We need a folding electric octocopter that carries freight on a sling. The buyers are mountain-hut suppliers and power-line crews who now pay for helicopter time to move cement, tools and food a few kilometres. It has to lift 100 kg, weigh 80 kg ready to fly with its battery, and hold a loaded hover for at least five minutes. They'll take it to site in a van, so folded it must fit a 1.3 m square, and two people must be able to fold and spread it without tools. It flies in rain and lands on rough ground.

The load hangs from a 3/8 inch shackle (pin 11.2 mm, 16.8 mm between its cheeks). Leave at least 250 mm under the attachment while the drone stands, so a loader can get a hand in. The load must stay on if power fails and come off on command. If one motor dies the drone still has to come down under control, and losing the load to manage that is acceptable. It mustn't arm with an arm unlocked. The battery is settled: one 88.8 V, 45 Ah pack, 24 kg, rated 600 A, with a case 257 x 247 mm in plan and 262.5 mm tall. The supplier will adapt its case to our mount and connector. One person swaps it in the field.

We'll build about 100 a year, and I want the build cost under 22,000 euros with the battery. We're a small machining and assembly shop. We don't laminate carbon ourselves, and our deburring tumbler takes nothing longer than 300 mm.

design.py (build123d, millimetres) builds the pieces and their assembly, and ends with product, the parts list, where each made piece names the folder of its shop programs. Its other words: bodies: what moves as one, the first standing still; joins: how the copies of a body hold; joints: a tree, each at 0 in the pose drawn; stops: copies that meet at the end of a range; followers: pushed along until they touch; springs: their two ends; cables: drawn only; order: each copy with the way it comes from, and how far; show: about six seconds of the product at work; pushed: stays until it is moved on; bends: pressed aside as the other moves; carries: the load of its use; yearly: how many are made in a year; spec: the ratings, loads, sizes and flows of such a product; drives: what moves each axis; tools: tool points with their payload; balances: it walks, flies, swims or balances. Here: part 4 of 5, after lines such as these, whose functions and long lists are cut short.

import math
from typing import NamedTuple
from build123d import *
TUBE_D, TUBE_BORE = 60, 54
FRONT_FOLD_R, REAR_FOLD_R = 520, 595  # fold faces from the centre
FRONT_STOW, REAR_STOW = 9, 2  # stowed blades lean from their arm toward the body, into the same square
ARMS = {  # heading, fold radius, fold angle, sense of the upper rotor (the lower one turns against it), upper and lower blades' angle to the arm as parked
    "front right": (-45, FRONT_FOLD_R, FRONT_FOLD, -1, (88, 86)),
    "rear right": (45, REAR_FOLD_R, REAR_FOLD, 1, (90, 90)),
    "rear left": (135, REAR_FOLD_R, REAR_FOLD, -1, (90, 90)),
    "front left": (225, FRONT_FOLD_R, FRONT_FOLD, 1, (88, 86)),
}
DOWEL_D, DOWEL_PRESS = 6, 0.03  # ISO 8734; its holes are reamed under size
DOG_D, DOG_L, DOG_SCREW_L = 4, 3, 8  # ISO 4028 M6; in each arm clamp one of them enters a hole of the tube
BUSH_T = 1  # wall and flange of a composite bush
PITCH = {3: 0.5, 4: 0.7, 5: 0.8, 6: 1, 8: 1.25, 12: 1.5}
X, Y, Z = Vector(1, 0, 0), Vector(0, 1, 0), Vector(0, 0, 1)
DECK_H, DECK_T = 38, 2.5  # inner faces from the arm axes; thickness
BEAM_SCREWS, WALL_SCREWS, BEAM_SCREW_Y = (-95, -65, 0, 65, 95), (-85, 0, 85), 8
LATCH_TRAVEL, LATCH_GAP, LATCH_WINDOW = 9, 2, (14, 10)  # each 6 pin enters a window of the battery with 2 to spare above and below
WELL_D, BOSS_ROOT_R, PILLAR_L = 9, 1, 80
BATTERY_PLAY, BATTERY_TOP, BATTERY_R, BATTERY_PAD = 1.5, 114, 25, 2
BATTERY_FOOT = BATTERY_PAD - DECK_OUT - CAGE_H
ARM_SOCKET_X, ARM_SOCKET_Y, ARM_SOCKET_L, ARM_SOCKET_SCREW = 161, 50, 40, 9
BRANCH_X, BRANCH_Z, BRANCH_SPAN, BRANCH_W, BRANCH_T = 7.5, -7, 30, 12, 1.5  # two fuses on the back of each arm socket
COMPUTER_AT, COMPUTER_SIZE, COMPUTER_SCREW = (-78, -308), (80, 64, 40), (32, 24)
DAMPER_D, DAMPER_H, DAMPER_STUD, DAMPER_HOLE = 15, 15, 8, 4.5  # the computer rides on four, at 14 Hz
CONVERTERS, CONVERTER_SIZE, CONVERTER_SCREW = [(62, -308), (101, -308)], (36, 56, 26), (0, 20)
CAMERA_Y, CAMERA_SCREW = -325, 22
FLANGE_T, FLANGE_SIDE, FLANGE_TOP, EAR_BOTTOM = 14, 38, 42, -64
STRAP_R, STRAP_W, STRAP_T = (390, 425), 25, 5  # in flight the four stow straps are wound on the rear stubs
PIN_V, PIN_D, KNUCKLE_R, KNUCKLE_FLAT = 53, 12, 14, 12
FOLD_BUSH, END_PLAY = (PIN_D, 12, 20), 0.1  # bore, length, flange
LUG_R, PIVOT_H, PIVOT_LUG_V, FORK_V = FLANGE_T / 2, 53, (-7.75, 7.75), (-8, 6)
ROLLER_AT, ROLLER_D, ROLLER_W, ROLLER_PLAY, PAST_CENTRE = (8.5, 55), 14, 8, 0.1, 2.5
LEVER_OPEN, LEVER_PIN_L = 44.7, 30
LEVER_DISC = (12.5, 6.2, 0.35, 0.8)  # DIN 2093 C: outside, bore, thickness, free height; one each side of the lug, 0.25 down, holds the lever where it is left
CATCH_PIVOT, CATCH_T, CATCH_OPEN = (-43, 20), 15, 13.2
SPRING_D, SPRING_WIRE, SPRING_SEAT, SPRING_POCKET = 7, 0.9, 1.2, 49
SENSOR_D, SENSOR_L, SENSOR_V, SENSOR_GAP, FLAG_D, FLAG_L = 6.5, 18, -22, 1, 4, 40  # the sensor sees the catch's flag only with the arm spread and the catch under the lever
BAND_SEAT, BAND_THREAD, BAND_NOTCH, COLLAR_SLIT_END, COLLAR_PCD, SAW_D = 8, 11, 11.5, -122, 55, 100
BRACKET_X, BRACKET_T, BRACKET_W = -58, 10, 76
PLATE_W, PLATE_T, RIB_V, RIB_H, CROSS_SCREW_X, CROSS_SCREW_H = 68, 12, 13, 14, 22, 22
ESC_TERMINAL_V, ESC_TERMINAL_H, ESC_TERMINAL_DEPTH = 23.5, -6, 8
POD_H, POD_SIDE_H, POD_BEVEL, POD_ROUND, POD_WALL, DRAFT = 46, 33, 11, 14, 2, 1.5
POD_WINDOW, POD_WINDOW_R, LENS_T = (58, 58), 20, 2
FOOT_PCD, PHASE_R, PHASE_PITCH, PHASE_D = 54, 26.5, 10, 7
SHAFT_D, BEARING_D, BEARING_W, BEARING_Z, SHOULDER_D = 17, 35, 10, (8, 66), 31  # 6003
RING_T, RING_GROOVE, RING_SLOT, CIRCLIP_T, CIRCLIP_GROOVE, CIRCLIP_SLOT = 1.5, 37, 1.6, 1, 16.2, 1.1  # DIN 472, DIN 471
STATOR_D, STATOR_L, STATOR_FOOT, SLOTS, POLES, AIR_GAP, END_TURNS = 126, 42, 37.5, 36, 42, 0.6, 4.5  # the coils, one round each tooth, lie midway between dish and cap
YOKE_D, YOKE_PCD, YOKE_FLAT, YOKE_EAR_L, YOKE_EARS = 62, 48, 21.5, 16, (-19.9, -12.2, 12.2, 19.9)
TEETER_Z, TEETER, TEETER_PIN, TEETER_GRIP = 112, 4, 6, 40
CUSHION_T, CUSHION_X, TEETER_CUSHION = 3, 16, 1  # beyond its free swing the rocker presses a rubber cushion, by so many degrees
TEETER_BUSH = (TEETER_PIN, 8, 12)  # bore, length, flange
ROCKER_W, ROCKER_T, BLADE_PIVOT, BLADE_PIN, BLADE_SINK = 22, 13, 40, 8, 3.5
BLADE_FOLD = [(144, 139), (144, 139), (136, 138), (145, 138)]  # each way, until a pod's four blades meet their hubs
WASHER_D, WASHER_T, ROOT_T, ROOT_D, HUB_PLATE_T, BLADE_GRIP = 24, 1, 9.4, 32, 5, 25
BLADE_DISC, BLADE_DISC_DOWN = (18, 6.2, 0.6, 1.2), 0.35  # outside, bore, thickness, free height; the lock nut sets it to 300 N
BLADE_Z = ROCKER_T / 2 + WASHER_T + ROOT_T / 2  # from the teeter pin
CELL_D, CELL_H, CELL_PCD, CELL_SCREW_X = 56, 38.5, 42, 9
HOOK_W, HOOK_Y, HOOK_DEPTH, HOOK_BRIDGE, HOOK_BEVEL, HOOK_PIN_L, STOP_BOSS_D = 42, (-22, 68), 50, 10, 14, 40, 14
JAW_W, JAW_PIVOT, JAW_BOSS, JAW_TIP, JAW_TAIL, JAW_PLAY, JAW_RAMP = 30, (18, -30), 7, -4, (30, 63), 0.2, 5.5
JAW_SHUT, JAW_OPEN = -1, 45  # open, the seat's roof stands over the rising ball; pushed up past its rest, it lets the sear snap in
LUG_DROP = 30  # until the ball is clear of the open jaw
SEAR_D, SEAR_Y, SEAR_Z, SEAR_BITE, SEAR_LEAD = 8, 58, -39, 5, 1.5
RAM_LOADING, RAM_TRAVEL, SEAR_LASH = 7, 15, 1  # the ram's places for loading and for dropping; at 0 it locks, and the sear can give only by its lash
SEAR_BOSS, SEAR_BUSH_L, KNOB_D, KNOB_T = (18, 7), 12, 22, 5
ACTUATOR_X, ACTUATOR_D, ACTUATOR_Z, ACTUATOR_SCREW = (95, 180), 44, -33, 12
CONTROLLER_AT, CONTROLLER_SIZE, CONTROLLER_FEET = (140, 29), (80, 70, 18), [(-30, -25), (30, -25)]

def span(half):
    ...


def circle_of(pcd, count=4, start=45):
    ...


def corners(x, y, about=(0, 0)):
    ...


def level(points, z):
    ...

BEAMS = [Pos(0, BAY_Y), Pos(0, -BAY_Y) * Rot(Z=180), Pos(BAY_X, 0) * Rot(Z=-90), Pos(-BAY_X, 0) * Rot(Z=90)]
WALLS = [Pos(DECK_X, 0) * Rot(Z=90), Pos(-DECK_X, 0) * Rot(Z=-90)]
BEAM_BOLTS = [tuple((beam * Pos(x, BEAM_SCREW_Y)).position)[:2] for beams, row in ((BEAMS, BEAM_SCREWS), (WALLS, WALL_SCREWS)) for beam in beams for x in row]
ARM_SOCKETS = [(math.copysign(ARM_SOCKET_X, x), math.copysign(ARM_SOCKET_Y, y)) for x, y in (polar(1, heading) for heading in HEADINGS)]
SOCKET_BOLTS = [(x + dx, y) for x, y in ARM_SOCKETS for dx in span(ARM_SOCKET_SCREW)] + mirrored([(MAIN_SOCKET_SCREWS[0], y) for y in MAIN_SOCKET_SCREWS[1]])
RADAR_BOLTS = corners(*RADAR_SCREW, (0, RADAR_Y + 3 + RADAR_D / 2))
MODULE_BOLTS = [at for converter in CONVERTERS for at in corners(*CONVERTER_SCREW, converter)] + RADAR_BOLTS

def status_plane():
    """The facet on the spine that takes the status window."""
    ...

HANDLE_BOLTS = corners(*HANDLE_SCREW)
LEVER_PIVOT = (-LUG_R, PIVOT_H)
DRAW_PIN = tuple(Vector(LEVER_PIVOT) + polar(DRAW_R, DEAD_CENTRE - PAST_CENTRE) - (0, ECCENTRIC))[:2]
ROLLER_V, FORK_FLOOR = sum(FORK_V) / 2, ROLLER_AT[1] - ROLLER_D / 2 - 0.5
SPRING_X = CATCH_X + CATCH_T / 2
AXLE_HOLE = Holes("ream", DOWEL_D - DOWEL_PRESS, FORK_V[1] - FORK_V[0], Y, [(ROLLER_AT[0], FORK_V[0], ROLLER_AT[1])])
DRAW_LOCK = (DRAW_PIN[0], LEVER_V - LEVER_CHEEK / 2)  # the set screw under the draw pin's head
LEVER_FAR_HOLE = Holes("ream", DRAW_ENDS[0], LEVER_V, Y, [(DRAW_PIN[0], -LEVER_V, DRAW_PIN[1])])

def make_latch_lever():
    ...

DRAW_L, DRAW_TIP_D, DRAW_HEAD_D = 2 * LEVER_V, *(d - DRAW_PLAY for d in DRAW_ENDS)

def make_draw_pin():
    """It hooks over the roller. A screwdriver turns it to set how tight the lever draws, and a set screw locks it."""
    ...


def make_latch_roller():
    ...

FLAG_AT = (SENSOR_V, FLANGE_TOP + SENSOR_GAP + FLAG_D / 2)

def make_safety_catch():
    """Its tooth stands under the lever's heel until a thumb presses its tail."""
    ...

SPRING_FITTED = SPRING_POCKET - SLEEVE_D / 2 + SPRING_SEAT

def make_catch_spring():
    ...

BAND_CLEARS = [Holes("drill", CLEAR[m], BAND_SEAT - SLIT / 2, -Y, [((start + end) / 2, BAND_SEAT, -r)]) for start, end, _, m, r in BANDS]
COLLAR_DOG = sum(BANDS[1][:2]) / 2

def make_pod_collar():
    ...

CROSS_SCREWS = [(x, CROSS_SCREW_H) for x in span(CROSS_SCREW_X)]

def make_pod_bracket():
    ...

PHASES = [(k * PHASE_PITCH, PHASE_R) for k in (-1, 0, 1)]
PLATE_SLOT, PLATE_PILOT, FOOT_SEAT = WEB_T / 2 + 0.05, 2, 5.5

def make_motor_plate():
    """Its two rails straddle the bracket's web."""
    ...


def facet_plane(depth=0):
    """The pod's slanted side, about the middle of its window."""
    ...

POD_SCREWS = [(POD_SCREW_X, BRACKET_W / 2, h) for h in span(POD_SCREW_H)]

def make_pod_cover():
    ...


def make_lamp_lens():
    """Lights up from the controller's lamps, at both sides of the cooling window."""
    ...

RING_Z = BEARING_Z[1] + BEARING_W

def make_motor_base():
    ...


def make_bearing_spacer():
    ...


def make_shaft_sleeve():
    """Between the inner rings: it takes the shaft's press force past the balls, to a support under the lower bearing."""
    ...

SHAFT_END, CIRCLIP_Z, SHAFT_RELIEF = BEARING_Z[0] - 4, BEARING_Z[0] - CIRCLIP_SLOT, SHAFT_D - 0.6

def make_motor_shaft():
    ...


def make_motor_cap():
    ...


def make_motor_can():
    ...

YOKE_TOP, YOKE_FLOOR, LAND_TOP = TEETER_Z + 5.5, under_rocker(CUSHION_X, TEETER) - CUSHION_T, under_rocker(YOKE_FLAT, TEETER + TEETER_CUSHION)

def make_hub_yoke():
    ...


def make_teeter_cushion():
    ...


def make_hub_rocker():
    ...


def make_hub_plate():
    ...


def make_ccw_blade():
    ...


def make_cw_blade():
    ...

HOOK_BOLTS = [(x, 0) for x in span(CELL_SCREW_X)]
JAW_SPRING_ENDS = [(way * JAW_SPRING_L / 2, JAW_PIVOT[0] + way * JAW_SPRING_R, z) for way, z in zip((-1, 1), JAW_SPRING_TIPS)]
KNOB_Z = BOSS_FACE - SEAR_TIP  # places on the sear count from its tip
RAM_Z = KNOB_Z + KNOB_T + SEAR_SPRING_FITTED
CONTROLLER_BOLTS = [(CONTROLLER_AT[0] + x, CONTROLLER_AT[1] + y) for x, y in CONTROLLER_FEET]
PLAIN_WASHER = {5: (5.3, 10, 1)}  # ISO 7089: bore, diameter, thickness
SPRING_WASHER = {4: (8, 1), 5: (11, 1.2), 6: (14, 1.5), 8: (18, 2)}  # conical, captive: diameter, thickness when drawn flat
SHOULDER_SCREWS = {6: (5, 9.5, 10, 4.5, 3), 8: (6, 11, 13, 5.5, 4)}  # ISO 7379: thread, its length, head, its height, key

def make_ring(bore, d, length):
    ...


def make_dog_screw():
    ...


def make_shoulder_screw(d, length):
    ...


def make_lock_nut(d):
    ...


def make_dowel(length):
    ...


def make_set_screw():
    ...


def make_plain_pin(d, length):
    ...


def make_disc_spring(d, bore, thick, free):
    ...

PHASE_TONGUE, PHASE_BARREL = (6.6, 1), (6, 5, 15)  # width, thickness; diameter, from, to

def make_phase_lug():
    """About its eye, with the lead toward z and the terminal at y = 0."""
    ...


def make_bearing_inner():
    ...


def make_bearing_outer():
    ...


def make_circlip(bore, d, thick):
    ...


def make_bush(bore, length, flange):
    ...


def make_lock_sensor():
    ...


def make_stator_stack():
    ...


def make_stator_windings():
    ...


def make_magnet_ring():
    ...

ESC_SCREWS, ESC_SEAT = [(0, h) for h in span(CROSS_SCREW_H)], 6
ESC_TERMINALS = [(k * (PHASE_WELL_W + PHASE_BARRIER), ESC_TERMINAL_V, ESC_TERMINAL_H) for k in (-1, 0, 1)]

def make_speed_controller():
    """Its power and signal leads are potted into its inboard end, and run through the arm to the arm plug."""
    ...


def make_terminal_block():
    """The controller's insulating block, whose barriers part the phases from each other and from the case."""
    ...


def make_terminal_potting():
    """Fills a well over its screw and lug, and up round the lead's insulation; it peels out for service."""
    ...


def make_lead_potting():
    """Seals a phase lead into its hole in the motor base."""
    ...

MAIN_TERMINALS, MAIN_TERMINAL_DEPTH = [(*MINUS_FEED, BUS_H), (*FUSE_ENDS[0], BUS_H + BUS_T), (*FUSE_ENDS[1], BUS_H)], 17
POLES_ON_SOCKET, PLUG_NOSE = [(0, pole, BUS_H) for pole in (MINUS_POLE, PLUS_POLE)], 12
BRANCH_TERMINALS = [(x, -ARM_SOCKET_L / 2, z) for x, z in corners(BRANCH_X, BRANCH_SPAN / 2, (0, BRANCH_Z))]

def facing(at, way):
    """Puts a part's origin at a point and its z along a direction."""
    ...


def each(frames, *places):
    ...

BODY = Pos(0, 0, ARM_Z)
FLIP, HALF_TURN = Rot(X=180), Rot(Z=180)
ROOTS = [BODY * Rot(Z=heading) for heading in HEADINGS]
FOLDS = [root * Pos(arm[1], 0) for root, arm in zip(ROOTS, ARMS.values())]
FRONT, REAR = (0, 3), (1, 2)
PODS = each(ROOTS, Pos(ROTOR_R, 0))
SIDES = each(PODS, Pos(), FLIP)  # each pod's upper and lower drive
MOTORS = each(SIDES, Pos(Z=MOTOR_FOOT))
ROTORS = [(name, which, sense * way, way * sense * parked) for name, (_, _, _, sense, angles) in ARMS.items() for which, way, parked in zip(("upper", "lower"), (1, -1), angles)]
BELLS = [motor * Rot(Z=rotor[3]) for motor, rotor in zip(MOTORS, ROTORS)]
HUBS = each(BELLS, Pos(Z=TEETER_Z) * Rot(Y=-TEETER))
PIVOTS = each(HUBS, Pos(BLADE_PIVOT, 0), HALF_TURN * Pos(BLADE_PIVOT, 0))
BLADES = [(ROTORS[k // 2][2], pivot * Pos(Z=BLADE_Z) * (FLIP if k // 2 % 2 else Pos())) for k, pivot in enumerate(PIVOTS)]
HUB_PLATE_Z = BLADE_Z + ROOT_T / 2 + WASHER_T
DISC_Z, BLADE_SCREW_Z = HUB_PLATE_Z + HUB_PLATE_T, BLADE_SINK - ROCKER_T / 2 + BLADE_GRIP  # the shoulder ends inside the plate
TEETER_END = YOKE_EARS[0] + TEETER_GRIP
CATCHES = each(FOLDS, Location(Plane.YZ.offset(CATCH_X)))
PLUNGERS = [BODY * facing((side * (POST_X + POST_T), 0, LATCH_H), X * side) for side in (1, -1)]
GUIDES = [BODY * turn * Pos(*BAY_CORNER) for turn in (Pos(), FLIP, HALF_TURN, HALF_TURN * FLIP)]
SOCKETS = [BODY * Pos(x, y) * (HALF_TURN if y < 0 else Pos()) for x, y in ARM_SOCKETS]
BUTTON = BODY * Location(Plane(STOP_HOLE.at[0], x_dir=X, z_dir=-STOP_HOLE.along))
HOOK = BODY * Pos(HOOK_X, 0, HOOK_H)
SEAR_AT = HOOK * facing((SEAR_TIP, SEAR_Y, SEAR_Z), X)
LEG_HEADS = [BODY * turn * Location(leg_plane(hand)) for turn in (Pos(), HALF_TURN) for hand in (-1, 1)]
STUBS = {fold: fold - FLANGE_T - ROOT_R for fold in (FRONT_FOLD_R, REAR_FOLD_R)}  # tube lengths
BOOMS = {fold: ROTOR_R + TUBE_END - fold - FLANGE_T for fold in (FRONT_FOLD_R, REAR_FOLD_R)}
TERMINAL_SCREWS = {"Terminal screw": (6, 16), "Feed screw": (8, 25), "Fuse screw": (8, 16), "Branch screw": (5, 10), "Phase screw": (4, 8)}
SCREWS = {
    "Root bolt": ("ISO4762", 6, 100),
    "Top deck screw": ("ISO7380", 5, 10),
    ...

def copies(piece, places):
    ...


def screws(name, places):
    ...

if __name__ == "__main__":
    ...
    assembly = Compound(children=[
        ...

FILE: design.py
        *copies(make_latch_lever(), FOLDS),  # Latch lever
        *copies(make_dowel(LEVER_PIN_L), each(FOLDS, facing((LEVER_PIVOT[0], -LEVER_PIN_L / 2, PIVOT_H), Y))),  # Lever pin
        *copies(make_disc_spring(*LEVER_DISC), each(FOLDS, *[facing((LEVER_PIVOT[0], v, PIVOT_H), Y * v) for v in PIVOT_LUG_V])),  # Lever spring
        *copies(make_draw_pin(), each(FOLDS, Location(Plane(LEVER_FAR_HOLE.at[0], x_dir=Z, z_dir=Y)))),  # Draw pin
        *copies(make_set_screw(), each(FOLDS, facing((*DRAW_LOCK, DRAW_PIN[1] - DRAW_HEAD_D / 2 - 5), -Z))),  # Draw pin screw
        *copies(make_latch_roller(), each(FOLDS, facing((ROLLER_AT[0], ROLLER_V - ROLLER_W / 2, ROLLER_AT[1]), Y))),  # Latch roller
        *copies(make_dowel(AXLE_HOLE.depth), each(FOLDS, facing((ROLLER_AT[0], FORK_V[1], ROLLER_AT[1]), -Y))),  # Roller axle
        *copies(make_safety_catch(), CATCHES),  # Safety catch
        *copies(make_plain_pin(FLAG_D, FLAG_L), each(CATCHES, Pos(*FLAG_AT))),  # Lock flag
        *copies(make_shoulder_screw(6, 16), each(FOLDS, facing((-FLANGE_T, *CATCH_PIVOT), -X))),  # Catch screw
        *copies(make_catch_spring(), each(FOLDS, facing((SPRING_X, -SPRING_POCKET, 0), Y))),  # Catch spring
        *copies(make_lock_sensor(), each(FOLDS, Pos(LUG_R, SENSOR_V, FLANGE_TOP))),  # Lock sensor
        *copies(make_pod_collar(), PODS),  # Pod collar
        *screws("Small band screw", each(PODS, facing(BAND_CLEARS[0].at[0], Y))),  # Small band screw
        *screws("Large band screw", each(PODS, facing(BAND_CLEARS[1].at[0], Y))),  # Large band screw
        *copies(make_dog_screw(), each(PODS, facing((COLLAR_DOG, -TUBE_D / 2, 0), -Y))),  # Collar dog
        *copies(make_pod_bracket(), PODS),  # Pod bracket
        *screws("Collar screw", each(PODS, *[facing((BRACKET_X + BRACKET_T, v, h), X) for v, h in circle_of(COLLAR_PCD)])),  # Collar screw
        *copies(make_motor_plate(), SIDES),  # Motor plate
        *screws("Cross screw", each(SIDES, *[facing((x, RIB_V, h), Y) for x, h in CROSS_SCREWS])),  # Cross screw
        *copies(make_speed_controller(), SIDES),  # Speed controller
        *copies(make_terminal_block(), SIDES),  # Terminal block
        *screws("Controller screw", each(SIDES, *[facing((x, RIB_V + ESC_SEAT, h), Y) for x, h in ESC_SCREWS])),  # Controller screw
        *copies(make_phase_lug(), each(SIDES, *[Pos(at) for at in ESC_TERMINALS])),  # Phase lug
        *screws("Phase screw", each(SIDES, *[facing(Vector(at) + Y * PHASE_TONGUE[1], Y) for at in ESC_TERMINALS])),  # Phase screw
        *copies(make_terminal_potting(), each(SIDES, *[Pos(at) for at in ESC_TERMINALS])),  # Terminal potting
        *copies(make_pod_cover(), SIDES),  # Pod cover
        *copies(make_lamp_lens(), each(SIDES, Location(facet_plane(POD_WALL + LENS_T)))),  # Lamp lens
        *screws("Pod screw", each(SIDES, *[facing(Vector(at) + Y * POD_WALL, Y) for at in POD_SCREWS])),  # Pod screw
        *copies(make_motor_base(), MOTORS),  # Motor base
        *screws("Motor foot screw", each(MOTORS, *[facing(at, -Z) for at in level(circle_of(FOOT_PCD), -FOOT_SEAT)])),  # Motor foot screw
        *copies(make_stator_stack(), MOTORS),  # Stator stack
        *copies(make_stator_windings(), MOTORS),  # Stator windings

        *copies(make_lead_potting(), each(MOTORS, *[Pos(*at) for at in PHASES])),  # Lead potting
        *copies(make_bearing_outer(), each(MOTORS, *[Pos(Z=z) for z in BEARING_Z])),  # Bearing outer ring
        *copies(make_bearing_inner(), each(MOTORS, *[Pos(Z=z) for z in BEARING_Z])),  # Bearing inner ring
        *copies(make_bearing_spacer(), each(MOTORS, Pos(Z=BEARING_Z[0] + BEARING_W))),  # Bearing spacer
        *copies(make_shaft_sleeve(), each(MOTORS, Pos(Z=BEARING_Z[0] + BEARING_W))),  # Shaft sleeve
        *copies(make_circlip(30.5, RING_GROOVE, RING_T), each(MOTORS, Pos(Z=RING_Z))),  # Retaining ring
        *copies(make_motor_shaft(), BELLS),  # Motor shaft
        *copies(make_circlip(CIRCLIP_GROOVE, 20.8, CIRCLIP_T), each(BELLS, Pos(Z=CIRCLIP_Z))),  # Shaft circlip
        *copies(make_motor_cap(), BELLS),  # Motor cap
        *copies(make_motor_can(), BELLS),  # Motor can
        *copies(make_magnet_ring(), BELLS),  # Magnet ring
        *copies(make_hub_yoke(), BELLS),  # Hub yoke
        *screws("Yoke screw", each(BELLS, *[Pos(at) for at in level(circle_of(YOKE_PCD), YOKE_FLOOR)])),  # Yoke screw
        *copies(make_teeter_cushion(), each(BELLS, Pos(Z=YOKE_FLOOR))),  # Teeter cushion
        *copies(make_shoulder_screw(TEETER_PIN, TEETER_GRIP), each(BELLS, facing((0, TEETER_END, TEETER_Z), -Y))),  # Teeter screw
        *copies(make_ring(*PLAIN_WASHER[5]), each(BELLS, facing((0, TEETER_END, TEETER_Z), Y))),  # Teeter washer
        *copies(make_lock_nut(5), each(BELLS, facing((0, TEETER_END + PLAIN_WASHER[5][2], TEETER_Z), Y))),  # Teeter nut
        *copies(make_hub_rocker(), HUBS),  # Hub rocker
        *copies(make_bush(*TEETER_BUSH), each(HUBS, *[facing(Y * side * ROCKER_W / 2, Y * side) for side in (1, -1)])),  # Teeter bush
        *copies(make_hub_plate(), each(HUBS, Pos(Z=HUB_PLATE_Z))),  # Hub plate
        *copies(make_ring(8.4, WASHER_D, WASHER_T), each(PIVOTS, Pos(Z=ROCKER_T / 2), Pos(Z=BLADE_Z + ROOT_T / 2))),  # Blade washer
        *copies(make_disc_spring(*BLADE_DISC), each(PIVOTS, Pos(Z=DISC_Z))),  # Disc spring
        *copies(make_shoulder_screw(BLADE_PIN, BLADE_GRIP), each(PIVOTS, Pos(Z=BLADE_SCREW_Z) * FLIP)),  # Blade screw
        *copies(make_lock_nut(6), each(PIVOTS, Pos(Z=DISC_Z + BLADE_DISC[3] - BLADE_DISC_DOWN))),  # Blade nut
        *copies(make_ccw_blade(), [place for sense, place in BLADES if sense > 0]),  # CCW blade
        *copies(make_cw_blade(), [place for sense, place in BLADES if sense < 0]),  # CW blade
    ])


# ================================================================ product
def made(folder, material, finish):
    return {"folder": folder, "material": material, "finish": finish}


def bought(name, material, finish, grams, *threads):
    return {"bought": name, "material": material, "finish": finish, "grams": grams, **({"threads": list(threads)} if threads else {})}


def thread(d, start, end, male=False, pitch=None):
    return {"male": male, "d": d, "pitch": pitch or PITCH[d], "from": list(start), "to": list(end)}


def tapped(d, points, along, depth):
    return [thread(d, at, Vector(at) + along * depth) for at in points]


def carbon_tube(length):
    return bought(f"roll-wrapped carbon tube {TUBE_D} x {TUBE_BORE} with a glass outer ply, cut to {length} and jig-drilled", "carbon fibre and epoxy", "black plastic", round(0.83 * length))


def shoulder_screw(d, length, neck, grams):
    m, reach = SHOULDER_SCREWS[d][:2]
    return bought(f"shoulder screw {d} x {length}, M{m}, ISO 7379, 12.9", "alloy steel 12.9", "blackened steel", grams, thread(m, -Z * neck, -Z * reach, True))


def terminal_screw(d, length):
    name, reach = f"terminal screw M{d}x{length}, button head, 8.8, with a captive conical spring washer", length - SPRING_WASHER[d][1]
    return bought(name, "steel 8.8", "zinc steel", round(0.005 * d * d * (length + 2.5 * d), 1), thread(d, Z * 0, -Z * reach, True))


def disc_spring(d, bore, thick, newtons, grams):
    return bought(f"disc spring {d} x {bore} x {thick}, {newtons} N", "spring steel 51CrV4", BLACK_ZINC, grams) | {"flexible": True}


def propeller_blade(sense):
    return bought(f"folding propeller blade 54 inch, {sense}, with a steel eye bush, 3,000 rpm", "carbon fibre and epoxy", "#2b2b2e plastic", 255)


def dowel(length):
    return bought(f"hardened dowel pin {DOWEL_D} m6 x {length}, steel, ISO 8734", "hardened steel, 60 HRC", "ground steel", round(0.00617 * DOWEL_D ** 2 * length, 2))


def composite_bush(bore, length, flange, grams):
    return bought(f"flanged composite bush {bore} x {bore + 2 * BUSH_T} x {length}, flange {flange}", "mild steel strip with sintered bronze and PTFE lining", "tin-plated steel", grams)


AL6061, AL6063, AL7075, STEEL420 = "aluminium 6061-T6", "aluminium 6063-T6", "aluminium 7075-T6", "stainless steel 420"
BLACK, GRAPHITE, ORANGE, ANODISED, BLACK_ZINC = "#141416 paint", "#2a2a30 paint", "#f59a14 paint", "#141416 anodised aluminium", "#1a1a1c zinc steel"
PLUNGER = f"index plunger M12x1.5, pin 6, travel {LATCH_TRAVEL}, with rest position and position sensor"
STOP_BUTTON = "panel push button 19 mm, latching, flush, 5 A"
STATOR = f"wound stator {STATOR_D} x {STATOR_L}, {SLOTS} slots, 42 rpm/V, 88.8 V, 6.4 kW, 10.5 kW for 10 s"
ACTUATOR = f"tubular linear actuator 12 V 3 A, 600 N, 15 mm/s, stroke {RAM_TRAVEL}, self-locking, with limit switches and position potentiometer, hollow ram with cross hole"
CONTROLLER = "potted brushless speed controller, 24S 110 V, 80 A, 160 A peak, isolated CAN, pulse and switch inputs, with lamps, a 10 mm2 pair and a signal lead of 1.2 m"
CAMERA = "dome camera 12 V 4 W, Ethernet"
ARM_CONNECTOR = "keyed locking power connector, 4 poles, 150 A each, 125 V, with 6 signal contacts"
MAIN_SOCKET = "blind-mate battery socket 125 V 600 A, 1,200 A for 10 s, with floating contacts, fuse holder, signal contacts and two 5 A fused outlets"
DOG_SCREW = bought(f"set screw with dog point M6x{DOG_SCREW_L}, ISO 4028", "steel 45H", BLACK_ZINC, 1.1, thread(6, Z * 0, Z * (DOG_SCREW_L - DOG_L), True))

PIECES = {
    "Bottom deck": made("bottom_deck", AL7075, ANODISED),
    "Top deck": made("top_deck", AL7075, ANODISED),
    "Bay beam": made("bay_beam", AL6063, ANODISED),
    "Side wall": made("side_wall", AL6063, ANODISED),
    "Bay guide": made("bay_guide", "PA12", "#141416 plastic"),
    "Root clamp": made("root_clamp", AL6061, ANODISED),
    "Cage end": made("cage_end", AL6061, ANODISED),
    "Cage side": made("cage_side", AL6061, ANODISED),
    "Cage floor": made("cage_floor", AL7075, ANODISED),
    "Battery pad": made("battery_pad", "rubber EPDM", "black rubber"),
    "Nose strut": made("nose_strut", AL6061, ANODISED),
    "Latch post": made("latch_post", AL6061, ANODISED),
    "Battery handle": made("battery_handle", "PA12", ORANGE),
    "Shoulder cover": made("shoulder_cover", "ASA", "#1c1c1f plastic"),
    "Nose cover": made("nose_cover", "ASA", "#c4c7cc paint"),
    "Status window": made("status_window", "acrylic", "#6f8096 plastic"),
    "Chin": made("chin", "PA12", "#141416 plastic"),
    "Tail cover": made("tail_cover", "ASA", "#1c1c1f plastic"),
    "Nose seal": made("nose_seal", "foam", "black rubber"),
    "Tail seal": made("tail_seal", "foam", "black rubber"),
    "Root seal": made("root_seal", "foam", "black rubber"),
    "Minus bus bar": made("minus_bus_bar", "copper", BLACK),
    "Plus bus bar": made("plus_bus_bar", "copper", "#c0281e paint"),
    "Hub board": made("hub_board", "FR4", "green plastic"),
    "Leg pad": made("leg_pad", AL6061, BLACK),
    "Leg A": made("leg_a", AL6061, BLACK),
    "Leg B": made("leg_b", AL6061, BLACK),
    "Leg sleeve": made("leg_sleeve", AL6061, BLACK),
    "Skid": made("skid", AL6061, BLACK),
    "Skid cap": made("skid_cap", "rubber EPDM", "black rubber"),
    "Crossbar": made("crossbar", AL6061, BLACK),
    "Cargo rail": made("cargo_rail", AL6061, BLACK),
    "Load beam": made("load_beam", AL7075, ANODISED),
    "Rail saddle": made("rail_saddle", AL6061, ANODISED),
    "Hook body": made("hook_body", AL7075, ANODISED),
    "Hook jaw": made("hook_jaw", "alloy steel 42CrMo4", BLACK_ZINC),
    "Jaw spring": made("jaw_spring", "stainless spring steel 301", "stainless steel") | {"flexible": True},
    "Sling lug": made("sling_lug", "alloy steel 42CrMo4", BLACK_ZINC),
    "Sear rod": made("sear_rod", STEEL420, "blackened steel"),
    "Sear spring": made("sear_spring", "stainless steel 304", "stainless steel"),
    "Release housing": made("release_housing", "PA12", "#141416 plastic"),
    "Front inner half": made("front_inner_half", AL7075, ANODISED),
    "Rear inner half": made("rear_inner_half", AL7075, ANODISED),
    "Outer half": made("outer_half", AL7075, ANODISED),
    "Cable guard": made("cable_guard", "PA12", "#141416 plastic"),
    "Fold pin": made("fold_pin", STEEL420, "blackened steel"),
    "Latch lever": made("latch_lever", AL7075, "#f59a14 anodised aluminium"),
    "Safety catch": made("safety_catch", AL6061, "#c8283c anodised aluminium"),
    "Catch spring": made("catch_spring", "stainless steel 304", "stainless steel"),
    "Pod collar": made("pod_collar", AL6061, ANODISED),
    "Loom bung": made("loom_bung", "rubber EPDM", "black rubber"),
    "Pod bracket": made("pod_bracket", AL7075, ANODISED),
    "Motor plate": made("motor_plate", AL7075, ANODISED),
    "Pod cover": made("pod_cover", "ASA", "#3a3943 plastic"),
    "Lamp lens": made("lamp_lens", "acrylic", "#b4202c plastic"),
    "Motor base": made("motor_base", AL6061, "#2a2a30 anodised aluminium"),
    "Bearing spacer": made("bearing_spacer", AL6061, "aluminium"),
    "Shaft sleeve": made("shaft_sleeve", AL6061, "aluminium"),
    "Motor shaft": made("motor_shaft", STEEL420, "stainless steel"),
    "Motor cap": made("motor_cap", AL7075, "#2a2a30 anodised aluminium"),
    "Motor can": made("motor_can", "mild steel S235", "#77767c paint"),
    "Hub yoke": made("hub_yoke", AL7075, ANODISED),
    "Teeter cushion": made("teeter_cushion", "rubber EPDM", "black rubber"),
    "Hub rocker": made("hub_rocker", AL7075, ANODISED),
    "Hub plate": made("hub_plate", AL7075, ANODISED),
    "Draw pin": made("draw_pin", STEEL420, "stainless steel"),
    "Latch roller": made("latch_roller", STEEL420, "stainless steel"),
    # every screw without a lock nut or a spring washer goes in with medium threadlocker, but those of covers
    **{name: {"bought": f"{standard} M{d}x{length}", "finish": BLACK_ZINC} for name, (standard, d, length) in SCREWS.items()},
    **{name: terminal_screw(*size) for name, size in TERMINAL_SCREWS.items()},
    **{name: DOG_SCREW for name in ("Root dog", "Fold dog", "Collar dog")},
    "Draw pin screw": {"bought": "ISO4026 M4x5", "finish": BLACK_ZINC},
    "Root nut": {"bought": "ISO7040 M6", "finish": BLACK_ZINC},
    "Teeter nut": {"bought": "ISO7040 M5", "finish": BLACK_ZINC},
    "Teeter washer": {"bought": "ISO7089 M5", "finish": BLACK_ZINC},
    "Blade nut": {"bought": "ISO7040 M6", "finish": BLACK_ZINC},
    "Whip nut": {"bought": "ISO4035 M8"},
    "Insert": {"bought": "INSERT M4x8"},
    "Lock flag": {"bought": f"ISO2338 {FLAG_D}x{FLAG_L}"},
    "Hook pin": dowel(HOOK_PIN_L),
    "Lever pin": dowel(LEVER_PIN_L),
    "Ram pin": bought("slotted spring pin ISO 8752 3 x 16, heavy duty, 6.32 kN", "spring steel", "oiled spring steel", 0.53) | {"flexible": True},
    "Roller axle": dowel(AXLE_HOLE.depth),
    "Bearing inner ring": {"bought": "BEARING 6003"},
    "Bearing outer ring": {"bought": "BEARING 6003"},
    "Retaining ring": bought("bore circlip DIN 472 35 x 1.5, groove 37 x 1.6", "spring steel", "blackened steel", 3.5) | {"flexible": True},
    "Shaft circlip": bought("shaft circlip DIN 471 17 x 1, groove 16.2 x 1.1", "spring steel", "blackened steel", 0.8) | {"flexible": True},
    "Fold circlip": bought("shaft circlip DIN 471 12 x 1, groove 11.5 x 1.1", "spring steel", BLACK_ZINC, 0.5) | {"flexible": True},
    "Fold bush": composite_bush(*FOLD_BUSH, 4.9),
    "Teeter bush": composite_bush(*TEETER_BUSH, 1.79),
    "Sear bush": bought(f"wrapped composite bush {SEAR_D} x {SEAR_D + 2 * BUSH_T} x {SEAR_BUSH_L}", "mild steel strip with sintered bronze and PTFE lining", "tin-plated steel", 2.5),
    "Catch screw": shoulder_screw(6, 16, 2.4, 7.3),
    "Teeter screw": shoulder_screw(TEETER_PIN, TEETER_GRIP, 2.4, 12.6),
    "Blade screw": shoulder_screw(BLADE_PIN, BLADE_GRIP, 2.6, 17.1),
    "Blade washer": bought(f"plastic washer M8, 8.4 x {WASHER_D} x {WASHER_T}, wide, nylon", "pa66", "black plastic", 0.45),
    "Disc spring": disc_spring(*BLADE_DISC[:3], 400, 1.1),
    "Lever spring": disc_spring(*LEVER_DISC[:3], 151, 0.25),
    "CCW blade": propeller_blade("counter-clockwise"),
    "CW blade": propeller_blade("clockwise"),
    "Stow strap": bought(f"hook-and-loop strap {STRAP_W} x 900 with a buckle", "fabric", "black plastic", 14),
    "Damper": bought(f"silicone gel buffer mount {DAMPER_D} x {DAMPER_H} M4, 0.5 N/mm, stud and tapped hole", "steel plates and silicone gel", "black rubber", 5,
                     thread(4, Z * 0, Z * DAMPER_HOLE), thread(4, Z * DAMPER_H, Z * (DAMPER_H + DAMPER_STUD), True)),
    "Standoff": bought("hexagon standoff M3 x 10, female-female, 5.5 across flats, brass", "brass", "brass", 1.8, thread(3, Z * 0, Z * 5), thread(3, Z * 10, Z * 5)),
    "Pillar": bought(f"aluminium hexagon pillar M4 x {PILLAR_L}, tapped at both ends, 7 across flats", "aluminium", "aluminium", 7, thread(4, Z * 0, Z * 12), thread(4, Z * PILLAR_L, Z * (PILLAR_L - 12))),
    "Grommet": bought("rubber grommet for a 12 mm hole, 12 x 8, 2.5 mm panel", "rubber", "black rubber", 0.7),
    "Latch grommet": bought("rubber grommet for a 6 mm hole, 6 x 4, 2.5 mm panel", "rubber", "black rubber", 0.2),
    "Plunger body": bought(PLUNGER, "zinc steel", "blackened steel", 16, thread(12, -Z, -Z * 20, True)),
    "Plunger knob": bought(PLUNGER, "steel pin, blackened, with a pa6 knob", "black", 16),
    "Stop button body": bought(STOP_BUTTON, "stainless steel 304", "stainless steel", 21.6, thread(19, Z * 0, -Z * 16, True, 1)),
    "Stop button": bought(STOP_BUTTON, "stainless steel 304", "red paint", 3.6),
    "Stop button nut": bought(STOP_BUTTON, "nickel brass", "nickel", 4.2, thread(19, -Z * 2, -Z * 5, False, 1)),
    "Front stub": carbon_tube(STUBS[FRONT_FOLD_R]),
    "Rear stub": carbon_tube(STUBS[REAR_FOLD_R]),
    "Front arm tube": carbon_tube(BOOMS[FRONT_FOLD_R]),
    "Rear arm tube": carbon_tube(BOOMS[REAR_FOLD_R]),
    "Stator stack": bought(STATOR, "electrical steel M270-35A", "steel", 910),
    "Stator windings": bought(STATOR, "copper", "copper", 460),
    "Magnet ring": bought(f"rotor magnet ring 133 x 127 x {STATOR_L}, {POLES} poles, NdFeB", "NdFeB", "nickel", 315),
    "Speed controller": bought(CONTROLLER, "aluminium", GRAPHITE, 255),
    "Terminal block": bought(CONTROLLER, "PBT-GF30 and copper", "black plastic", 25, *tapped(4, ESC_TERMINALS, -Y, ESC_TERMINAL_DEPTH)),
    "Terminal potting": bought("non-slump silicone potting resin, neutral cure, 1.8 ml", "silicone", "grey rubber", 2),
    "Lead potting": bought("non-slump silicone potting resin, neutral cure, 0.6 ml", "silicone", "grey rubber", 0.6),
    "Phase lug": bought("narrow crimp ring terminal M4, 6 mm2, sleeved", "copper", "tin", 1.5),
    "Lock sensor": bought(f"inductive proximity switch {SENSOR_D} x {SENSOR_L}, flush, range 2, 12 V", "stainless steel 304", "black plastic", 4),
    "Battery": bought("lithium flight battery 24S 88.8 V 45 Ah, 600 A, 1,000 A for 10 s, with protection, thermistor, CAN, pre-charge and cut-off switch", "lithium cells in a PC-ABS case", "#4a4a4e plastic", 24000, *tapped(5, level(HANDLE_BOLTS, BATTERY_TOP), -Z, 12)),
    "Battery socket": bought(MAIN_SOCKET, "PA6-GF30 and copper", "black plastic", 420, *tapped(8, MAIN_TERMINALS, -Z, MAIN_TERMINAL_DEPTH), *tapped(5, level(SOCKET_BOLTS[-4:], -DECK_H), Z, 12)),
    "Socket contact": bought(MAIN_SOCKET, "copper", "silver", 40),
    "Arm socket": bought(f"panel socket with two fuse holders of a {ARM_CONNECTOR}", "PA6-GF30 and copper", "black plastic", 80, *tapped(5, BRANCH_TERMINALS, Y, 9),
                         *tapped(6, POLES_ON_SOCKET, -Z, 8), *tapped(5, [(x, 0, -DECK_H) for x in span(ARM_SOCKET_SCREW)], Z, 12)),
    "Arm plug": bought(f"cable plug of a {ARM_CONNECTOR}", "PA6-GF30 and copper", "orange plastic", 45),
    "Main fuse": bought("ANL fuse 600 A, 125 V DC", "copper and ceramic", "brass", 45),
    "Branch fuse": bought(f"bolt-down fuse 150 A, 125 V DC, holes {BRANCH_SPAN} apart", "copper and ceramic", "brass", 6),
    "Flight computer": bought("flight computer 12 V 8 W with triple inertial sensors, radio and video link, two supplies, three CAN and eight pulse lines", "aluminium", GRAPHITE, 260, *tapped(4, level(corners(*COMPUTER_SCREW), 0), Z, 9)),
    "Converter": bought("sealed DC converter 48-120 V to 12 V, 5 A, fused input", "aluminium", "aluminium", 90, *tapped(4, level(corners(*CONVERTER_SCREW), 0), Z, 9)),
    "Radar": bought("forward obstacle radar 12 V 5 W", "PC", "#101012 plastic", 210, *tapped(4, level(RADAR_BOLTS, -DECK_H), Z, 9)),
    "Status lamp": bought("potted LED status lamp 12 V 1 W, CAN", "PC", "white plastic", 10),
    "Camera neck": bought(CAMERA, "aluminium", BLACK, 90, *tapped(4, [(x, 0, 0) for x in span(CAMERA_SCREW)], -Z, 7)),
    "Camera dome": bought(CAMERA, "aluminium and glass", "#a89c78 paint", 60),
    "Satellite antenna": bought("helical satellite antenna, M12 stud", "PC", "black plastic", 40, thread(12, Z * 0, -Z * 12, True)),
    "Satellite nut": bought("thin panel nut M12x1.5, hexagon 15, 2.8 thick, brass", "brass", "nickel", 2.3, thread(12, Z * 0, Z * 2.8)),
    "Whip antenna": bought("whip antenna 2.4 GHz, M8 stud", "TPE", "black plastic", 35, thread(8, Z * 0, Z * 10, True)),
    "Load cell": bought("tension load cell 500 kg, 5 V bridge", "aluminium", BLACK, 230, *tapped(6, level(circle_of(CELL_PCD), 0), -Z, 14), *tapped(6, level(HOOK_BOLTS, -CELL_H), Z, 13)),
    "Actuator case": bought(ACTUATOR, "aluminium", "#8e8e92 paint", 230, *tapped(4, [(ACTUATOR_X[1], y, 0) for y in span(ACTUATOR_SCREW)], -X, 9)),
    "Actuator ram": bought(ACTUATOR, "stainless steel 304", "blackened steel", 30),
    "Release controller": bought("potted release controller 12 V: H-bridge 5 A, position and limit inputs, load cell amplifier, CAN", "epoxy", "black plastic", 110, *tapped(4, level(CONTROLLER_FEET, 0), Z, 9)),
}


def named(piece, count=1, index=0):
    """The copies of a piece on the index-th arm, drive or blade, where each has count of them."""
    return [f"{piece}-{index * count + n + 1}" for n in range(count)]


def one(piece, index=0):
    return f"{piece}-{index + 1}"


def of_arm(piece, k):
    return f"Front {piece}-{FRONT.index(k) + 1}" if k in FRONT else f"Rear {piece}-{REAR.index(k) + 1}"


def blade_of(n):
    sense = BLADES[n][0]
    return one("CCW blade" if sense > 0 else "CW blade", [s for s, _ in BLADES[:n]].count(sense))


def point(frame, *at):
    return [round(v, 3) for v in (frame * Pos(*at)).position]


def way_of(frame, along):
    return [round(v, 5) for v in (frame * Pos(along)).position - frame.position]


def hinge(name, on, frame, at, axis, **more):
    return {"name": name, "type": "hinge", "on": on, "moves": name, "at": point(frame, *at), "axis": way_of(frame, axis), **more}


def slide(name, frame, axis, travel, **more):
    return {"name": name, "type": "slide", "on": "frame", "moves": name, "at": point(frame, 0, 0, 0), "axis": way_of(frame, axis), "range": [0, travel], **more}


def put(copies, frame=None, along=None, travel=40):
    step = {"put": [copies] if isinstance(copies, str) else copies}
    return step | ({"from": way_of(frame, along), "travel": travel} if along else {})


def pour(copies):
    return {"put": copies, "in_place": "poured"}


def group(name, *steps):
    return {"group": name, "steps": list(steps)}


ARM_NAMES = list(ARMS)
DRIVE_NAMES = [f"{name} {which}" for name, which, _, _ in ROTORS]
BLADE_NAMES = [f"{drive} blade {n}" for drive in DRIVE_NAMES for n in (1, 2)]
DRIVE_FIXED = {"Motor plate": 1, "Cross screw": 2, "Speed controller": 1, "Terminal block": 1, "Controller screw": 2, "Phase lug": 3, "Phase screw": 3, "Terminal potting": 3, "Pod cover": 1, "Lamp lens": 1,
               "Pod screw": 2, "Motor base": 1, "Motor foot screw": 4, "Stator stack": 1, "Stator windings": 1, "Lead potting": 3, "Bearing outer ring": 2, "Bearing spacer": 1, "Retaining ring": 1}
ARM_PARTS = {"Outer half": 1, "Fold bush": 2, "Latch roller": 1, "Roller axle": 1, "Lock sensor": 1, "Loom bung": 1, "Pod collar": 1, "Collar dog": 1, "Small band screw": 1, "Large band screw": 1,
             "Pod bracket": 1, "Collar screw": 4}
ROTOR_PARTS = {"Bearing inner ring": 2, "Shaft sleeve": 1, "Motor shaft": 1, "Shaft circlip": 1, "Motor cap": 1, "Motor can": 1, "Magnet ring": 1, "Hub yoke": 1, "Yoke screw": 4,
               "Teeter cushion": 1, "Teeter screw": 1, "Teeter washer": 1, "Teeter nut": 1}
HUB_PARTS = {"Hub rocker": 1, "Teeter bush": 2, "Hub plate": 1, "Blade washer": 4, "Disc spring": 2, "Blade screw": 2, "Blade nut": 2}
LEVER_PARTS = {"Latch lever": 1, "Lever pin": 1, "Draw pin": 1, "Draw pin screw": 1}


def parts(table, index):
    return [copy for piece, count in table.items() for copy in named(piece, count, index)]


def blades_stowed(k):
    """Both blades of each of an arm's rotors swung round to lie along the arm, a little toward the body."""
    lean = FRONT_STOW if k in FRONT else REAR_STOW
    return {BLADE_NAMES[n]: (180 - ROTORS[n // 2][3] - 180 * (n % 2) + 180) % 360 - 180 + (lean if n // 2 % 2 else -lean) for n in range(4 * k, 4 * k + 4)}


BODIES = {"frame": ["Bottom deck-1"], "battery": ["Battery-1", "Battery handle-1", *named("Handle screw", 4)], "right plunger": ["Plunger knob-1"], "left plunger": ["Plunger knob-2"],
          "stop button": ["Stop button-1"], "ram": ["Actuator ram-1", "Ram pin-1"], "sear": ["Sear rod-1"], "jaw": ["Hook jaw-1"], "lug": ["Sling lug-1"]}
# Bushes and bearings are drawn at their nominal sizes: their press fits lie in the oversize they are sold with, and in the seats' k5 and J7
JOINS = [
    ["Status window-1", "Nose cover-1", "glue"],
    ["Status lamp-1", "Status window-1", "glue"],
    *[[seal, "Top deck-1", "glue"] for seal in ("Nose seal-1", "Tail seal-1")],
    *[[seal, clamp, "glue"] for seal, clamp in zip(named("Root seal", 8), named("Root clamp", 8))],
    ["Battery pad-1", "Cage floor-1", "glue"],
    *[[one("Stow strap", n), one("Rear stub", n // 2), "tie"] for n in range(4)],
    *[[insert, "Release housing-1", "press"] for insert in named("Insert", 4)],  # knurled, and melted in
    ["Sear bush-1", "Hook body-1", "press"],
    ["Ram pin-1", "Actuator ram-1", "press"],
    *[[pin, "Hook body-1", "press"] for pin in named("Hook pin", 2)],
    *[[one("Skid cap", n), one("Skid", n // 2), "press"] for n in range(4)],
    *[[rail, bar, "weld"] for rail in named("Cargo rail", 2) for bar in named("Crossbar", 2)],
]
LEGS = ["Leg B-1", "Leg A-1", "Leg B-2", "Leg A-2"]
SEAR_RANGE = [-RAM_LOADING, SEAR_LASH]  # along the ram; locked, its knob lies on the hook body, and its spring keeps it there until the ram has passed the loading place
DROPPING = {"ram": RAM_TRAVEL, "sear": -RAM_LOADING}
JOINTS = [
    slide("right plunger", PLUNGERS[0], Z, LATCH_TRAVEL),
    slide("left plunger", PLUNGERS[1], Z, LATCH_TRAVEL),
    slide("battery", BODY, Z, BATTERY_TOP - BATTERY_FOOT, after={"right plunger": LATCH_TRAVEL, "left plunger": LATCH_TRAVEL}, comes_out=True, holds_by=["Plunger knob-1", "Battery-1"]),
    slide("stop button", BUTTON, -Z, 2.5),
    slide("ram", SEAR_AT, Z, RAM_TRAVEL),
    slide("sear", SEAR_AT, Z, SEAR_LASH, after={"ram": RAM_LOADING}) | {"on": "ram", "range": SEAR_RANGE},  # by its knob, or by the ramp of the closing jaw
    hinge("jaw", "frame", HOOK, (0, *JAW_PIVOT), X, range=[JAW_SHUT, JAW_OPEN], after=DROPPING, holds_by=["Sear rod-1", "Hook jaw-1"]),  # its spring keeps it open; pushed up with the lug, it snaps shut
    slide("lug", HOOK, -Z, LUG_DROP, comes_out=True),  # it has no guide, but swings and swivels on its ball
]
STOPS = [{"joint": "jaw", "at": JAW_SHUT, "between": ["Hook jaw-1", "Hook pin-2"]}, {"joint": "jaw", "at": JAW_OPEN, "between": ["Hook jaw-1", "Hook body-1"]}]
STOPS += [{"joint": "sear", "at": at, "between": ["Sear rod-1", "Ram pin-1"]} for at in SEAR_RANGE]
DRIVES = [{"joint": "ram", "by": ["Actuator case-1", "Actuator ram-1"], "rated": 600, "peak": 600, "speed": 15, "brake": True}]  # no brake, but a screw that locks itself
SPRINGS = [
    {"copy": "Sear spring-1", "from": ["sear", point(SEAR_AT, 0, 0, KNOB_Z + KNOB_T)], "to": ["ram", point(SEAR_AT, 0, 0, RAM_Z)]},
    {"copy": "Jaw spring-1", "from": ["jaw", point(HOOK, *JAW_SPRING_ENDS[0])], "to": ["frame", point(HOOK, *JAW_SPRING_ENDS[1])]},
]

for k, (name, fold) in enumerate(zip(ARM_NAMES, FOLDS)):
    arm, lever, catch = f"{name} arm", f"{name} lever", f"{name} catch"
    inner, outer, stub, boom, angle = of_arm("inner half", k), one("Outer half", k), of_arm("stub", k), of_arm("arm tube", k), ARMS[name][2]
    BODIES[arm] = [boom, *named("Clamp screw", 4, k)[2:], one("Fold dog", 2 * k + 1), one("Cable guard", 2 * k + 1), *parts(ARM_PARTS, k), *parts(DRIVE_FIXED, 2 * k), *parts(DRIVE_FIXED, 2 * k + 1)]
    BODIES[lever] = parts(LEVER_PARTS, k)
    BODIES[catch] = [one("Safety catch", k), one("Lock flag", k)]
    JOINS += [
        *[[clamp, stub, "clamp"] for clamp in named("Root clamp", 2, k)],
        [inner, stub, "clamp"], [outer, boom, "clamp"], [one("Pod collar", k), boom, "clamp"],
        *[[bush, outer, "press"] for bush in named("Fold bush", 2, k)],
        [one("Fold circlip", k), one("Fold pin", k), "snap"],
        [one("Roller axle", k), outer, "press"],
        [one("Lever pin", k), one("Latch lever", k), "press"],
        [one("Lock flag", k), one("Safety catch", k), "press"],
        *[[guard, half, "glue"] for guard, half in zip(named("Cable guard", 2, k), (inner, outer))],
        [one("Loom bung", k), boom, "press"],
        [one("Lock sensor", k), outer, "glue"],
        [one("Arm plug", k), one("Arm socket", k), "press"],  # it plugs in, and locks by its own latch
        *[[LEGS[k], other, "weld"] for other in (one("Leg pad", k), one("Skid", k // 2), one("Leg sleeve", k))],
        [one("Leg sleeve", k), one("Crossbar", k in FRONT), "weld"],
    ]
    JOINTS += [
        hinge(catch, "frame", fold, (0, *CATCH_PIVOT), X, range=[0, CATCH_OPEN]),
        # shut, the lever lies past centre and its catch blocks it; open, its disc springs hold it
        hinge(lever, "frame", fold, (LEVER_PIVOT[0], 0, LEVER_PIVOT[1]), -Y, range=[0, LEVER_OPEN], after={catch: CATCH_OPEN}, holds_by=[one("Lever spring", 2 * k), one("Latch lever", k)]),
        # the latch holds the arm spread; folded, it lies on its stop, and a stow strap ties its collar to the next arm's stub
        hinge(arm, "frame", fold, (0, PIN_V, 0), Z, range=[0, angle], after={catch: CATCH_OPEN, lever: LEVER_OPEN, **blades_stowed(k)}, holds_by=[one("Draw pin", k), one("Latch roller", k)]),
    ]
    STOPS += [{"joint": arm, "at": at, "between": [outer, inner]} for at in (0, angle)]
    STOPS += [{"joint": lever, "at": 0, "between": [one("Latch lever", k), outer]}, {"joint": lever, "at": LEVER_OPEN, "between": [one("Latch lever", k), inner]}]
    STOPS += [{"joint": catch, "at": at, "between": [one("Safety catch", k), inner]} for at in (0, CATCH_OPEN)]
    SPRINGS += [{"copy": one("Catch spring", k), "from": [catch, point(fold, SPRING_X, -SPRING_POCKET, 0)], "to": ["frame", point(fold, SPRING_X, SPRING_FITTED - SPRING_POCKET, 0)]}]

TEETER_RANGE = [-TEETER_CUSHION, 2 * TEETER + TEETER_CUSHION]  # parked, a hub leans on its cushion

for m, name in enumerate(DRIVE_NAMES):
    rotor, hub = f"{name} rotor", f"{name} hub"
    BODIES[rotor], BODIES[hub] = parts(ROTOR_PARTS, m), parts(HUB_PARTS, m)
    JOINS += [
        [one("Lamp lens", m), one("Pod cover", m), "glue"],
        *[[potting, one("Terminal block", m), "glue"] for potting in named("Terminal potting", 3, m)],
        *[[potting, one("Motor base", m), "glue"] for potting in named("Lead potting", 3, m)],
        [one("Teeter cushion", m), one("Hub yoke", m), "glue"],
        [one("Stator stack", m), one("Motor base", m), "glue"],
        *[[ring, one("Motor base", m), "press"] for ring in named("Bearing outer ring", 2, m)],
        *[[ring, one("Motor shaft", m), "press"] for ring in named("Bearing inner ring", 2, m)],
        [one("Motor shaft", m), one("Motor cap", m), "press"],
        [one("Motor can", m), one("Motor cap", m), "glue"],
        [one("Magnet ring", m), one("Motor can", m), "glue"],
        *[[bush, one("Hub rocker", m), "press"] for bush in named("Teeter bush", 2, m)],
    ]
    JOINTS += [
        hinge(rotor, f"{ARM_NAMES[m // 2]} arm", MOTORS[m], (0, 0, TEETER_Z), Z * (1 - 2 * (m % 2)) * ROTORS[m][2]),
        hinge(hub, rotor, BELLS[m], (0, 0, TEETER_Z), Y, range=TEETER_RANGE, holds_by="load"),
    ]
    STOPS += [{"joint": hub, "at": at, "between": [one("Hub rocker", m), one("Hub yoke", m)]} for at in TEETER_RANGE]
    DRIVES += [{"joint": rotor, "by": [one("Stator stack", m), one("Magnet ring", m)], "rated": 22, "peak": 31, "speed": 2900 * 6}]  # with its full load it hovers at 2,100 rpm and 16 N m
    for n in (2 * m, 2 * m + 1):
        BODIES[BLADE_NAMES[n]] = [blade_of(n)]
        back, on = BLADE_FOLD[n % 4][::-ARMS[ROTORS[m][0]][3]]
        JOINTS += [hinge(BLADE_NAMES[n], hub, PIVOTS[n], (0, 0, BLADE_Z), Z, range=[-back, on], holds_by=[named("Blade washer", 2, n)[1], blade_of(n)])]


# ---------------------------------------------------------------- order of assembly
def motor_steps(m):
    frame, bell, name = MOTORS[m], BELLS[m], DRIVE_NAMES[m]
    bearings = [list(rings) for rings in zip(named("Bearing outer ring", 2, m), named("Bearing inner ring", 2, m))]
    return [
        group(f"{name} bell",
              put(one("Motor can", m)),
              put(one("Magnet ring", m), frame, Z, 60),
              put(one("Motor cap", m), frame, Z),
              put(one("Motor shaft", m), frame, Z, 110),
              put(one("Hub yoke", m), frame, Z, 20),
              put(named("Yoke screw", 4, m), frame, Z, 30),
              put(one("Teeter cushion", m), frame, Z, 20)),
        group(f"{name} motor",
              put(one("Motor base", m)),  # warmed, so that the outer rings slip in
              put(bearings[0], frame, Z, 85),
              put(one("Bearing spacer", m), frame, Z, 75),
              put(one("Shaft sleeve", m), frame, Z, 75),
              put(bearings[1], frame, Z, 25),
              put(one("Retaining ring", m), frame, Z, 15),
              put([one("Stator stack", m), one("Stator windings", m)], frame, Z, 55),
              pour(named("Lead potting", 3, m)),
              put(f"@{name} bell", frame, Z, 90),
              put(one("Shaft circlip", m), frame, -Z, 20),
              put(one("Motor plate", m), frame, -Z, 20),
              put(named("Motor foot screw", 4, m), frame, -Z, 50)),
    ]


def propeller_steps(m):
    hub, name, washers = HUBS[m], DRIVE_NAMES[m], named("Blade washer", 4, m)
    return [
        group(f"{name} propeller",
              put(one("Hub rocker", m)),
              *[put(bush, hub, Y * side, 15) for bush, side in zip(named("Teeter bush", 2, m), (1, -1))],
              put(named("Blade screw", 2, m), hub, -Z),
              put(washers[::2], hub, Z, 30),
              put([blade_of(2 * m), blade_of(2 * m + 1)], hub, Z),
              put(washers[1::2], hub, Z, 30),
              put(one("Hub plate", m), hub, Z, 30),
              put(named("Disc spring", 2, m), hub, Z, 15),
              put(named("Blade nut", 2, m), hub, Z, 15)),
        put(f"@{name} propeller", hub, Z, 50),
        put(one("Teeter screw", m), BELLS[m], -Y, 55),
        put(one("Teeter washer", m), BELLS[m], Y, 15),
        put(one("Teeter nut", m), BELLS[m], Y, 15),
    ]


def arm_steps(k):
    name, fold, pod, sides = ARM_NAMES[k], FOLDS[k], PODS[k], (2 * k, 2 * k + 1)
    clamp_screws, bushes, guards, springs = named("Clamp screw", 4, k), named("Fold bush", 2, k), named("Cable guard", 2, k), named("Lever spring", 2, k)
    drives = [step for m in sides for step in (put(f"@{DRIVE_NAMES[m]} motor", SIDES[m], Z, 40), put(named("Cross screw", 2, m), SIDES[m], Y, 80))]
    controllers = [step for m in sides for step in (put([one("Speed controller", m), one("Terminal block", m)], pod, X, 100), put(named("Controller screw", 2, m), SIDES[m], Y, 60),
                                                    put(named("Phase lug", 3, m), SIDES[m], Y, 30), put(named("Phase screw", 3, m), SIDES[m], Y, 30), pour(named("Terminal potting", 3, m)))]
    covers = [step for m in sides for step in (put(f"@{DRIVE_NAMES[m]} cover", SIDES[m], Y, 90), put(named("Pod screw", 2, m), SIDES[m], Y, 50))]
    return [
        *[step for m in sides for step in motor_steps(m)],
        *[group(f"{DRIVE_NAMES[m]} cover", put(one("Pod cover", m)), put(one("Lamp lens", m), SIDES[m], -Y, 90)) for m in sides],
        group(f"{name} pod", put(one("Pod collar", k)), put(one("Pod bracket", k), pod, X, 20), put(named("Collar screw", 4, k), pod, X, 110), *drives, *controllers),
        group(f"{name} lever", put(one("Latch lever", k)), put(one("Draw pin", k), fold, Y), put(one("Draw pin screw", k), fold, -Z, 25)),
        group(f"{name} catch", put(one("Safety catch", k)), put(one("Lock flag", k), fold, X, 20)),
        group(f"{name} outer half", put(one("Outer half", k)), put(bushes[0], fold, Z, 60), put(bushes[1], fold, -Z, 45),
              put(one("Latch roller", k), fold, Z, 25), put(one("Roller axle", k), fold, -Y, 70), put(one("Lock sensor", k), fold, Z), put(guards[1], fold, -X, 30)),
        group(f"{name} arm",
              put(of_arm("inner half", k)),
              put(guards[0], fold, X, 30),
              put(f"@{name} outer half", fold, X, 50),
              put(one("Fold pin", k), fold, Z, 140),
              put(one("Fold circlip", k), fold, -Z, 25),
              *[put(spring, fold, Y * side, 15) for spring, side in zip(springs, (-1, 1))],
              put(f"@{name} lever", fold, Z),
              put(one("Lever pin", k), fold, Y, 90),
              put(one("Catch spring", k), fold, -Y, 25),
              put(f"@{name} catch", fold, -Y),
              put(one("Catch screw", k), fold, -X, 110),
              put(of_arm("stub", k), fold, -X, 110),
              put(of_arm("arm tube", k), fold, X, 110),
              put(named("Fold dog", 2, k), fold, -Y, 30),
              put(clamp_screws, fold, -Y, 70),
              put(one("Loom bung", k), pod, X, 50),  # on the controllers' leads, which are sleeved and drawn in from here, their arm plug first
              put(f"@{name} pod", fold, X, 140),
              put(one("Collar dog", k), pod, -Y, 30),
              put([one("Small band screw", k), one("Large band screw", k)], pod, Y, 90),
              *covers),
    ]


def from_above(copies, travel=120):
    return put(copies, BODY, Z, travel)


def from_below(copies, travel=120):
    return put(copies, BODY, -Z, travel)


SIDE_SCREWS, BOARD_SCREWS, MODULE_SCREWS = named("Cage side screw", 8), named("Board screw", 8), named("Module screw", len(MODULE_BOLTS + CONTROLLER_BOLTS))
DECK_SCREWS, WALL_COUNT = named("Bottom deck screw", len(BEAM_BOLTS)), len(WALLS) * len(WALL_SCREWS)
ORDER = [
    *[step for k in range(4) for step in arm_steps(k)],
    group("cage", put(named("Cage side", 2)), put("Cage end-1", BODY, -Y), put("Cage end-2", BODY, Y), put(SIDE_SCREWS[:4], BODY, -Y), put(SIDE_SCREWS[4:], BODY, Y),
          from_below("Cage floor-1", 20), from_below(named("Cage floor screw", 4), 30), from_above("Battery pad-1")),
    group("top deck", put("Top deck-1"), from_above(named("Latch grommet", 2), 20), from_above(named("Latch post", 2), 20), from_below(named("Post screw", 4), 30), from_above(["Nose seal-1", "Tail seal-1"], 20)),
    *[group(f"{name} socket", put(one("Arm socket", k)), put(named("Branch fuse", 2, k), SOCKETS[k], -Y, 20), put(named("Branch screw", 4, k), SOCKETS[k], -Y, 20)) for k, name in enumerate(ARM_NAMES)],
    *[group(f"{name} lower clamp", put(one("Root clamp", 2 * k + 1)), put(one("Root seal", 2 * k + 1), ROOTS[k], -X, 20), from_below(one("Root dog", 2 * k), 20)) for k, name in enumerate(ARM_NAMES)],
    *[group(f"{name} upper clamp", put(one("Root clamp", 2 * k)), put(one("Root seal", 2 * k), ROOTS[k], -X, 20)) for k, name in enumerate(ARM_NAMES)],
    group("computer", put("Flight computer-1"), from_below(named("Damper", 4), 20)),
    group("status", put("Status window-1"), put("Status lamp-1", Location(status_plane()), -Z, 20)),
    *[group(f"{name} leg", put(LEGS[k]), put(one("Leg sleeve", k), LEG_HEADS[k], -X, 220)) for k, name in enumerate(ARM_NAMES)],
    group("landing gear", put(named("Cargo rail", 2)), put("Crossbar-1", BODY, Y), put("Crossbar-2", BODY, -Y),
          *[put(f"@{name} leg", ROOTS[k], X, 80) for k, name in enumerate(ARM_NAMES)], from_below(named("Skid", 2), 60), from_above(named("Leg pad", 4), 30),
          put(named("Skid cap", 4)[::2], BODY, Y), put(named("Skid cap", 4)[1::2], BODY, -Y)),
    group("nose", put("Nose cover-1"), put("@status", Location(status_plane()), Z, 60), from_above("Satellite antenna-1", 30), from_below("Satellite nut-1", 160)),
    group("tail", put("Tail cover-1"), put(["Stop button body-1", "Stop button-1"], BUTTON, Z, 50), {"put": ["Stop button nut-1"], "path": [way_of(BUTTON, -Z * 45), [0, 0, -70]]}),
    group("sear", put("Sear rod-1"), put("Sear spring-1", BODY, X, 40)),
    group("actuator", put(["Actuator case-1", "Actuator ram-1"]), put("@sear", BODY, -X, 30), put("Ram pin-1", SEAR_AT, X, 30)),
    group("release housing", put("Release housing-1"), from_above(named("Insert", 4), 20), from_above("Release controller-1", 50), from_below(MODULE_SCREWS[len(MODULE_BOLTS):], 70),
          put("@actuator", BODY, -X, 170), put(named("Actuator screw", 2), BODY, X, 60)),
    group("jaw", put("Hook jaw-1"), put("Sling lug-1", BODY, -Y, 40), from_above("Jaw spring-1", 20)),
    group("hook", put("Load cell-1"), from_below("Hook body-1", 20), put("Sear bush-1", BODY, X, 30), from_below(named("Hook screw", 2), 80), from_below("@jaw", 60), put(named("Hook pin", 2), BODY, -X, 60)),
    group("release", put("Load beam-1"), from_below("Bonding screw-1", 20), from_below("@hook", 20), from_above(named("Cell screw", 4), 40), put("@release housing", BODY, X, 200), from_above(named("Housing screw", 4), 30)),
    group("undercarriage", put("@landing gear"), from_below("@release", 100), from_above(named("Rail saddle", 2), 40), from_above(named("Saddle bolt", 4), 60)),
    group("battery", put("Battery-1"), from_above("Battery handle-1", 20), from_above(named("Handle screw", 4))),
    put("Bottom deck-1"),
    from_above(["Battery socket-1", *named("Socket contact", 2)]),
    *[from_above(f"@{name} socket") for name in ARM_NAMES],
    from_below(named("Socket screw", len(SOCKET_BOLTS)), 140),
    from_below("Grommet-1"),
    from_below(named("Whip antenna", 2), 30),
    from_above(named("Whip nut", 2)),
    from_above(named("Standoff", 4)),
    from_below(BOARD_SCREWS[:4], 140),
    from_above("Hub board-1"),
    from_above(BOARD_SCREWS[4:]),
    from_above("Chin-1"),
    from_above(named("Pillar", 8)),
    from_below([*named("Nose screw", 4), *named("Tail screw", 4)], 60),
    from_below(["Camera neck-1", "Camera dome-1"], 60),
    from_above(named("Camera screw", 2)),
    from_above("@computer"),
    from_below(named("Damper screw", 4), 140),
    from_above([*named("Converter", 2), "Radar-1"]),
    from_below(MODULE_SCREWS[:len(MODULE_BOLTS)], 140),
    from_above(["Minus bus bar-1", "Plus bus bar-1"], 60),
    from_above("Main fuse-1", 60),
    from_above([*named("Terminal screw", 8), *named("Feed screw", 2), "Fuse screw-1"], 60),
    *[{"put": [one("Bay guide", n)], "path": [[0, 0, 3], way_of(guide, -(X + Y) * 20), [0, 0, 120]]} for n, guide in enumerate(GUIDES)],
    *[{"put": [one("Bay beam", n)], "path": [way_of(beam, -Y * 30), [0, 0, 120]]} for n, beam in enumerate(BEAMS)],
    from_below(DECK_SCREWS[:-WALL_COUNT], 240),
    from_below("@cage", 240),
    from_above(named("Cage top screw", 4)),
    put(named("Nose strut", 2), BODY, -Y, 280),
    from_above(named("Strut head screw", 4)),
    put(named("Strut foot screw", 2), BODY, Y, 30),
    *[from_above(f"@{name} lower clamp") for name in ARM_NAMES],
    *[from_above(f"@{name} arm") for name in ARM_NAMES],
    *[from_above(f"@{name} upper clamp") for name in ARM_NAMES],
    from_above(named("Root dog", 8)[1::2]),
    *[{"put": [one("Arm plug", k)], "path": [way_of(SOCKETS[k], Y * 14), way_of(BODY, X * math.copysign(90, ARM_SOCKETS[k][0]))]} for k in range(4)],
    *[put(one("Side wall", n), wall, -Y, 60) for n, wall in enumerate(WALLS)],  # they come off alone, for the plugs and the branch fuses
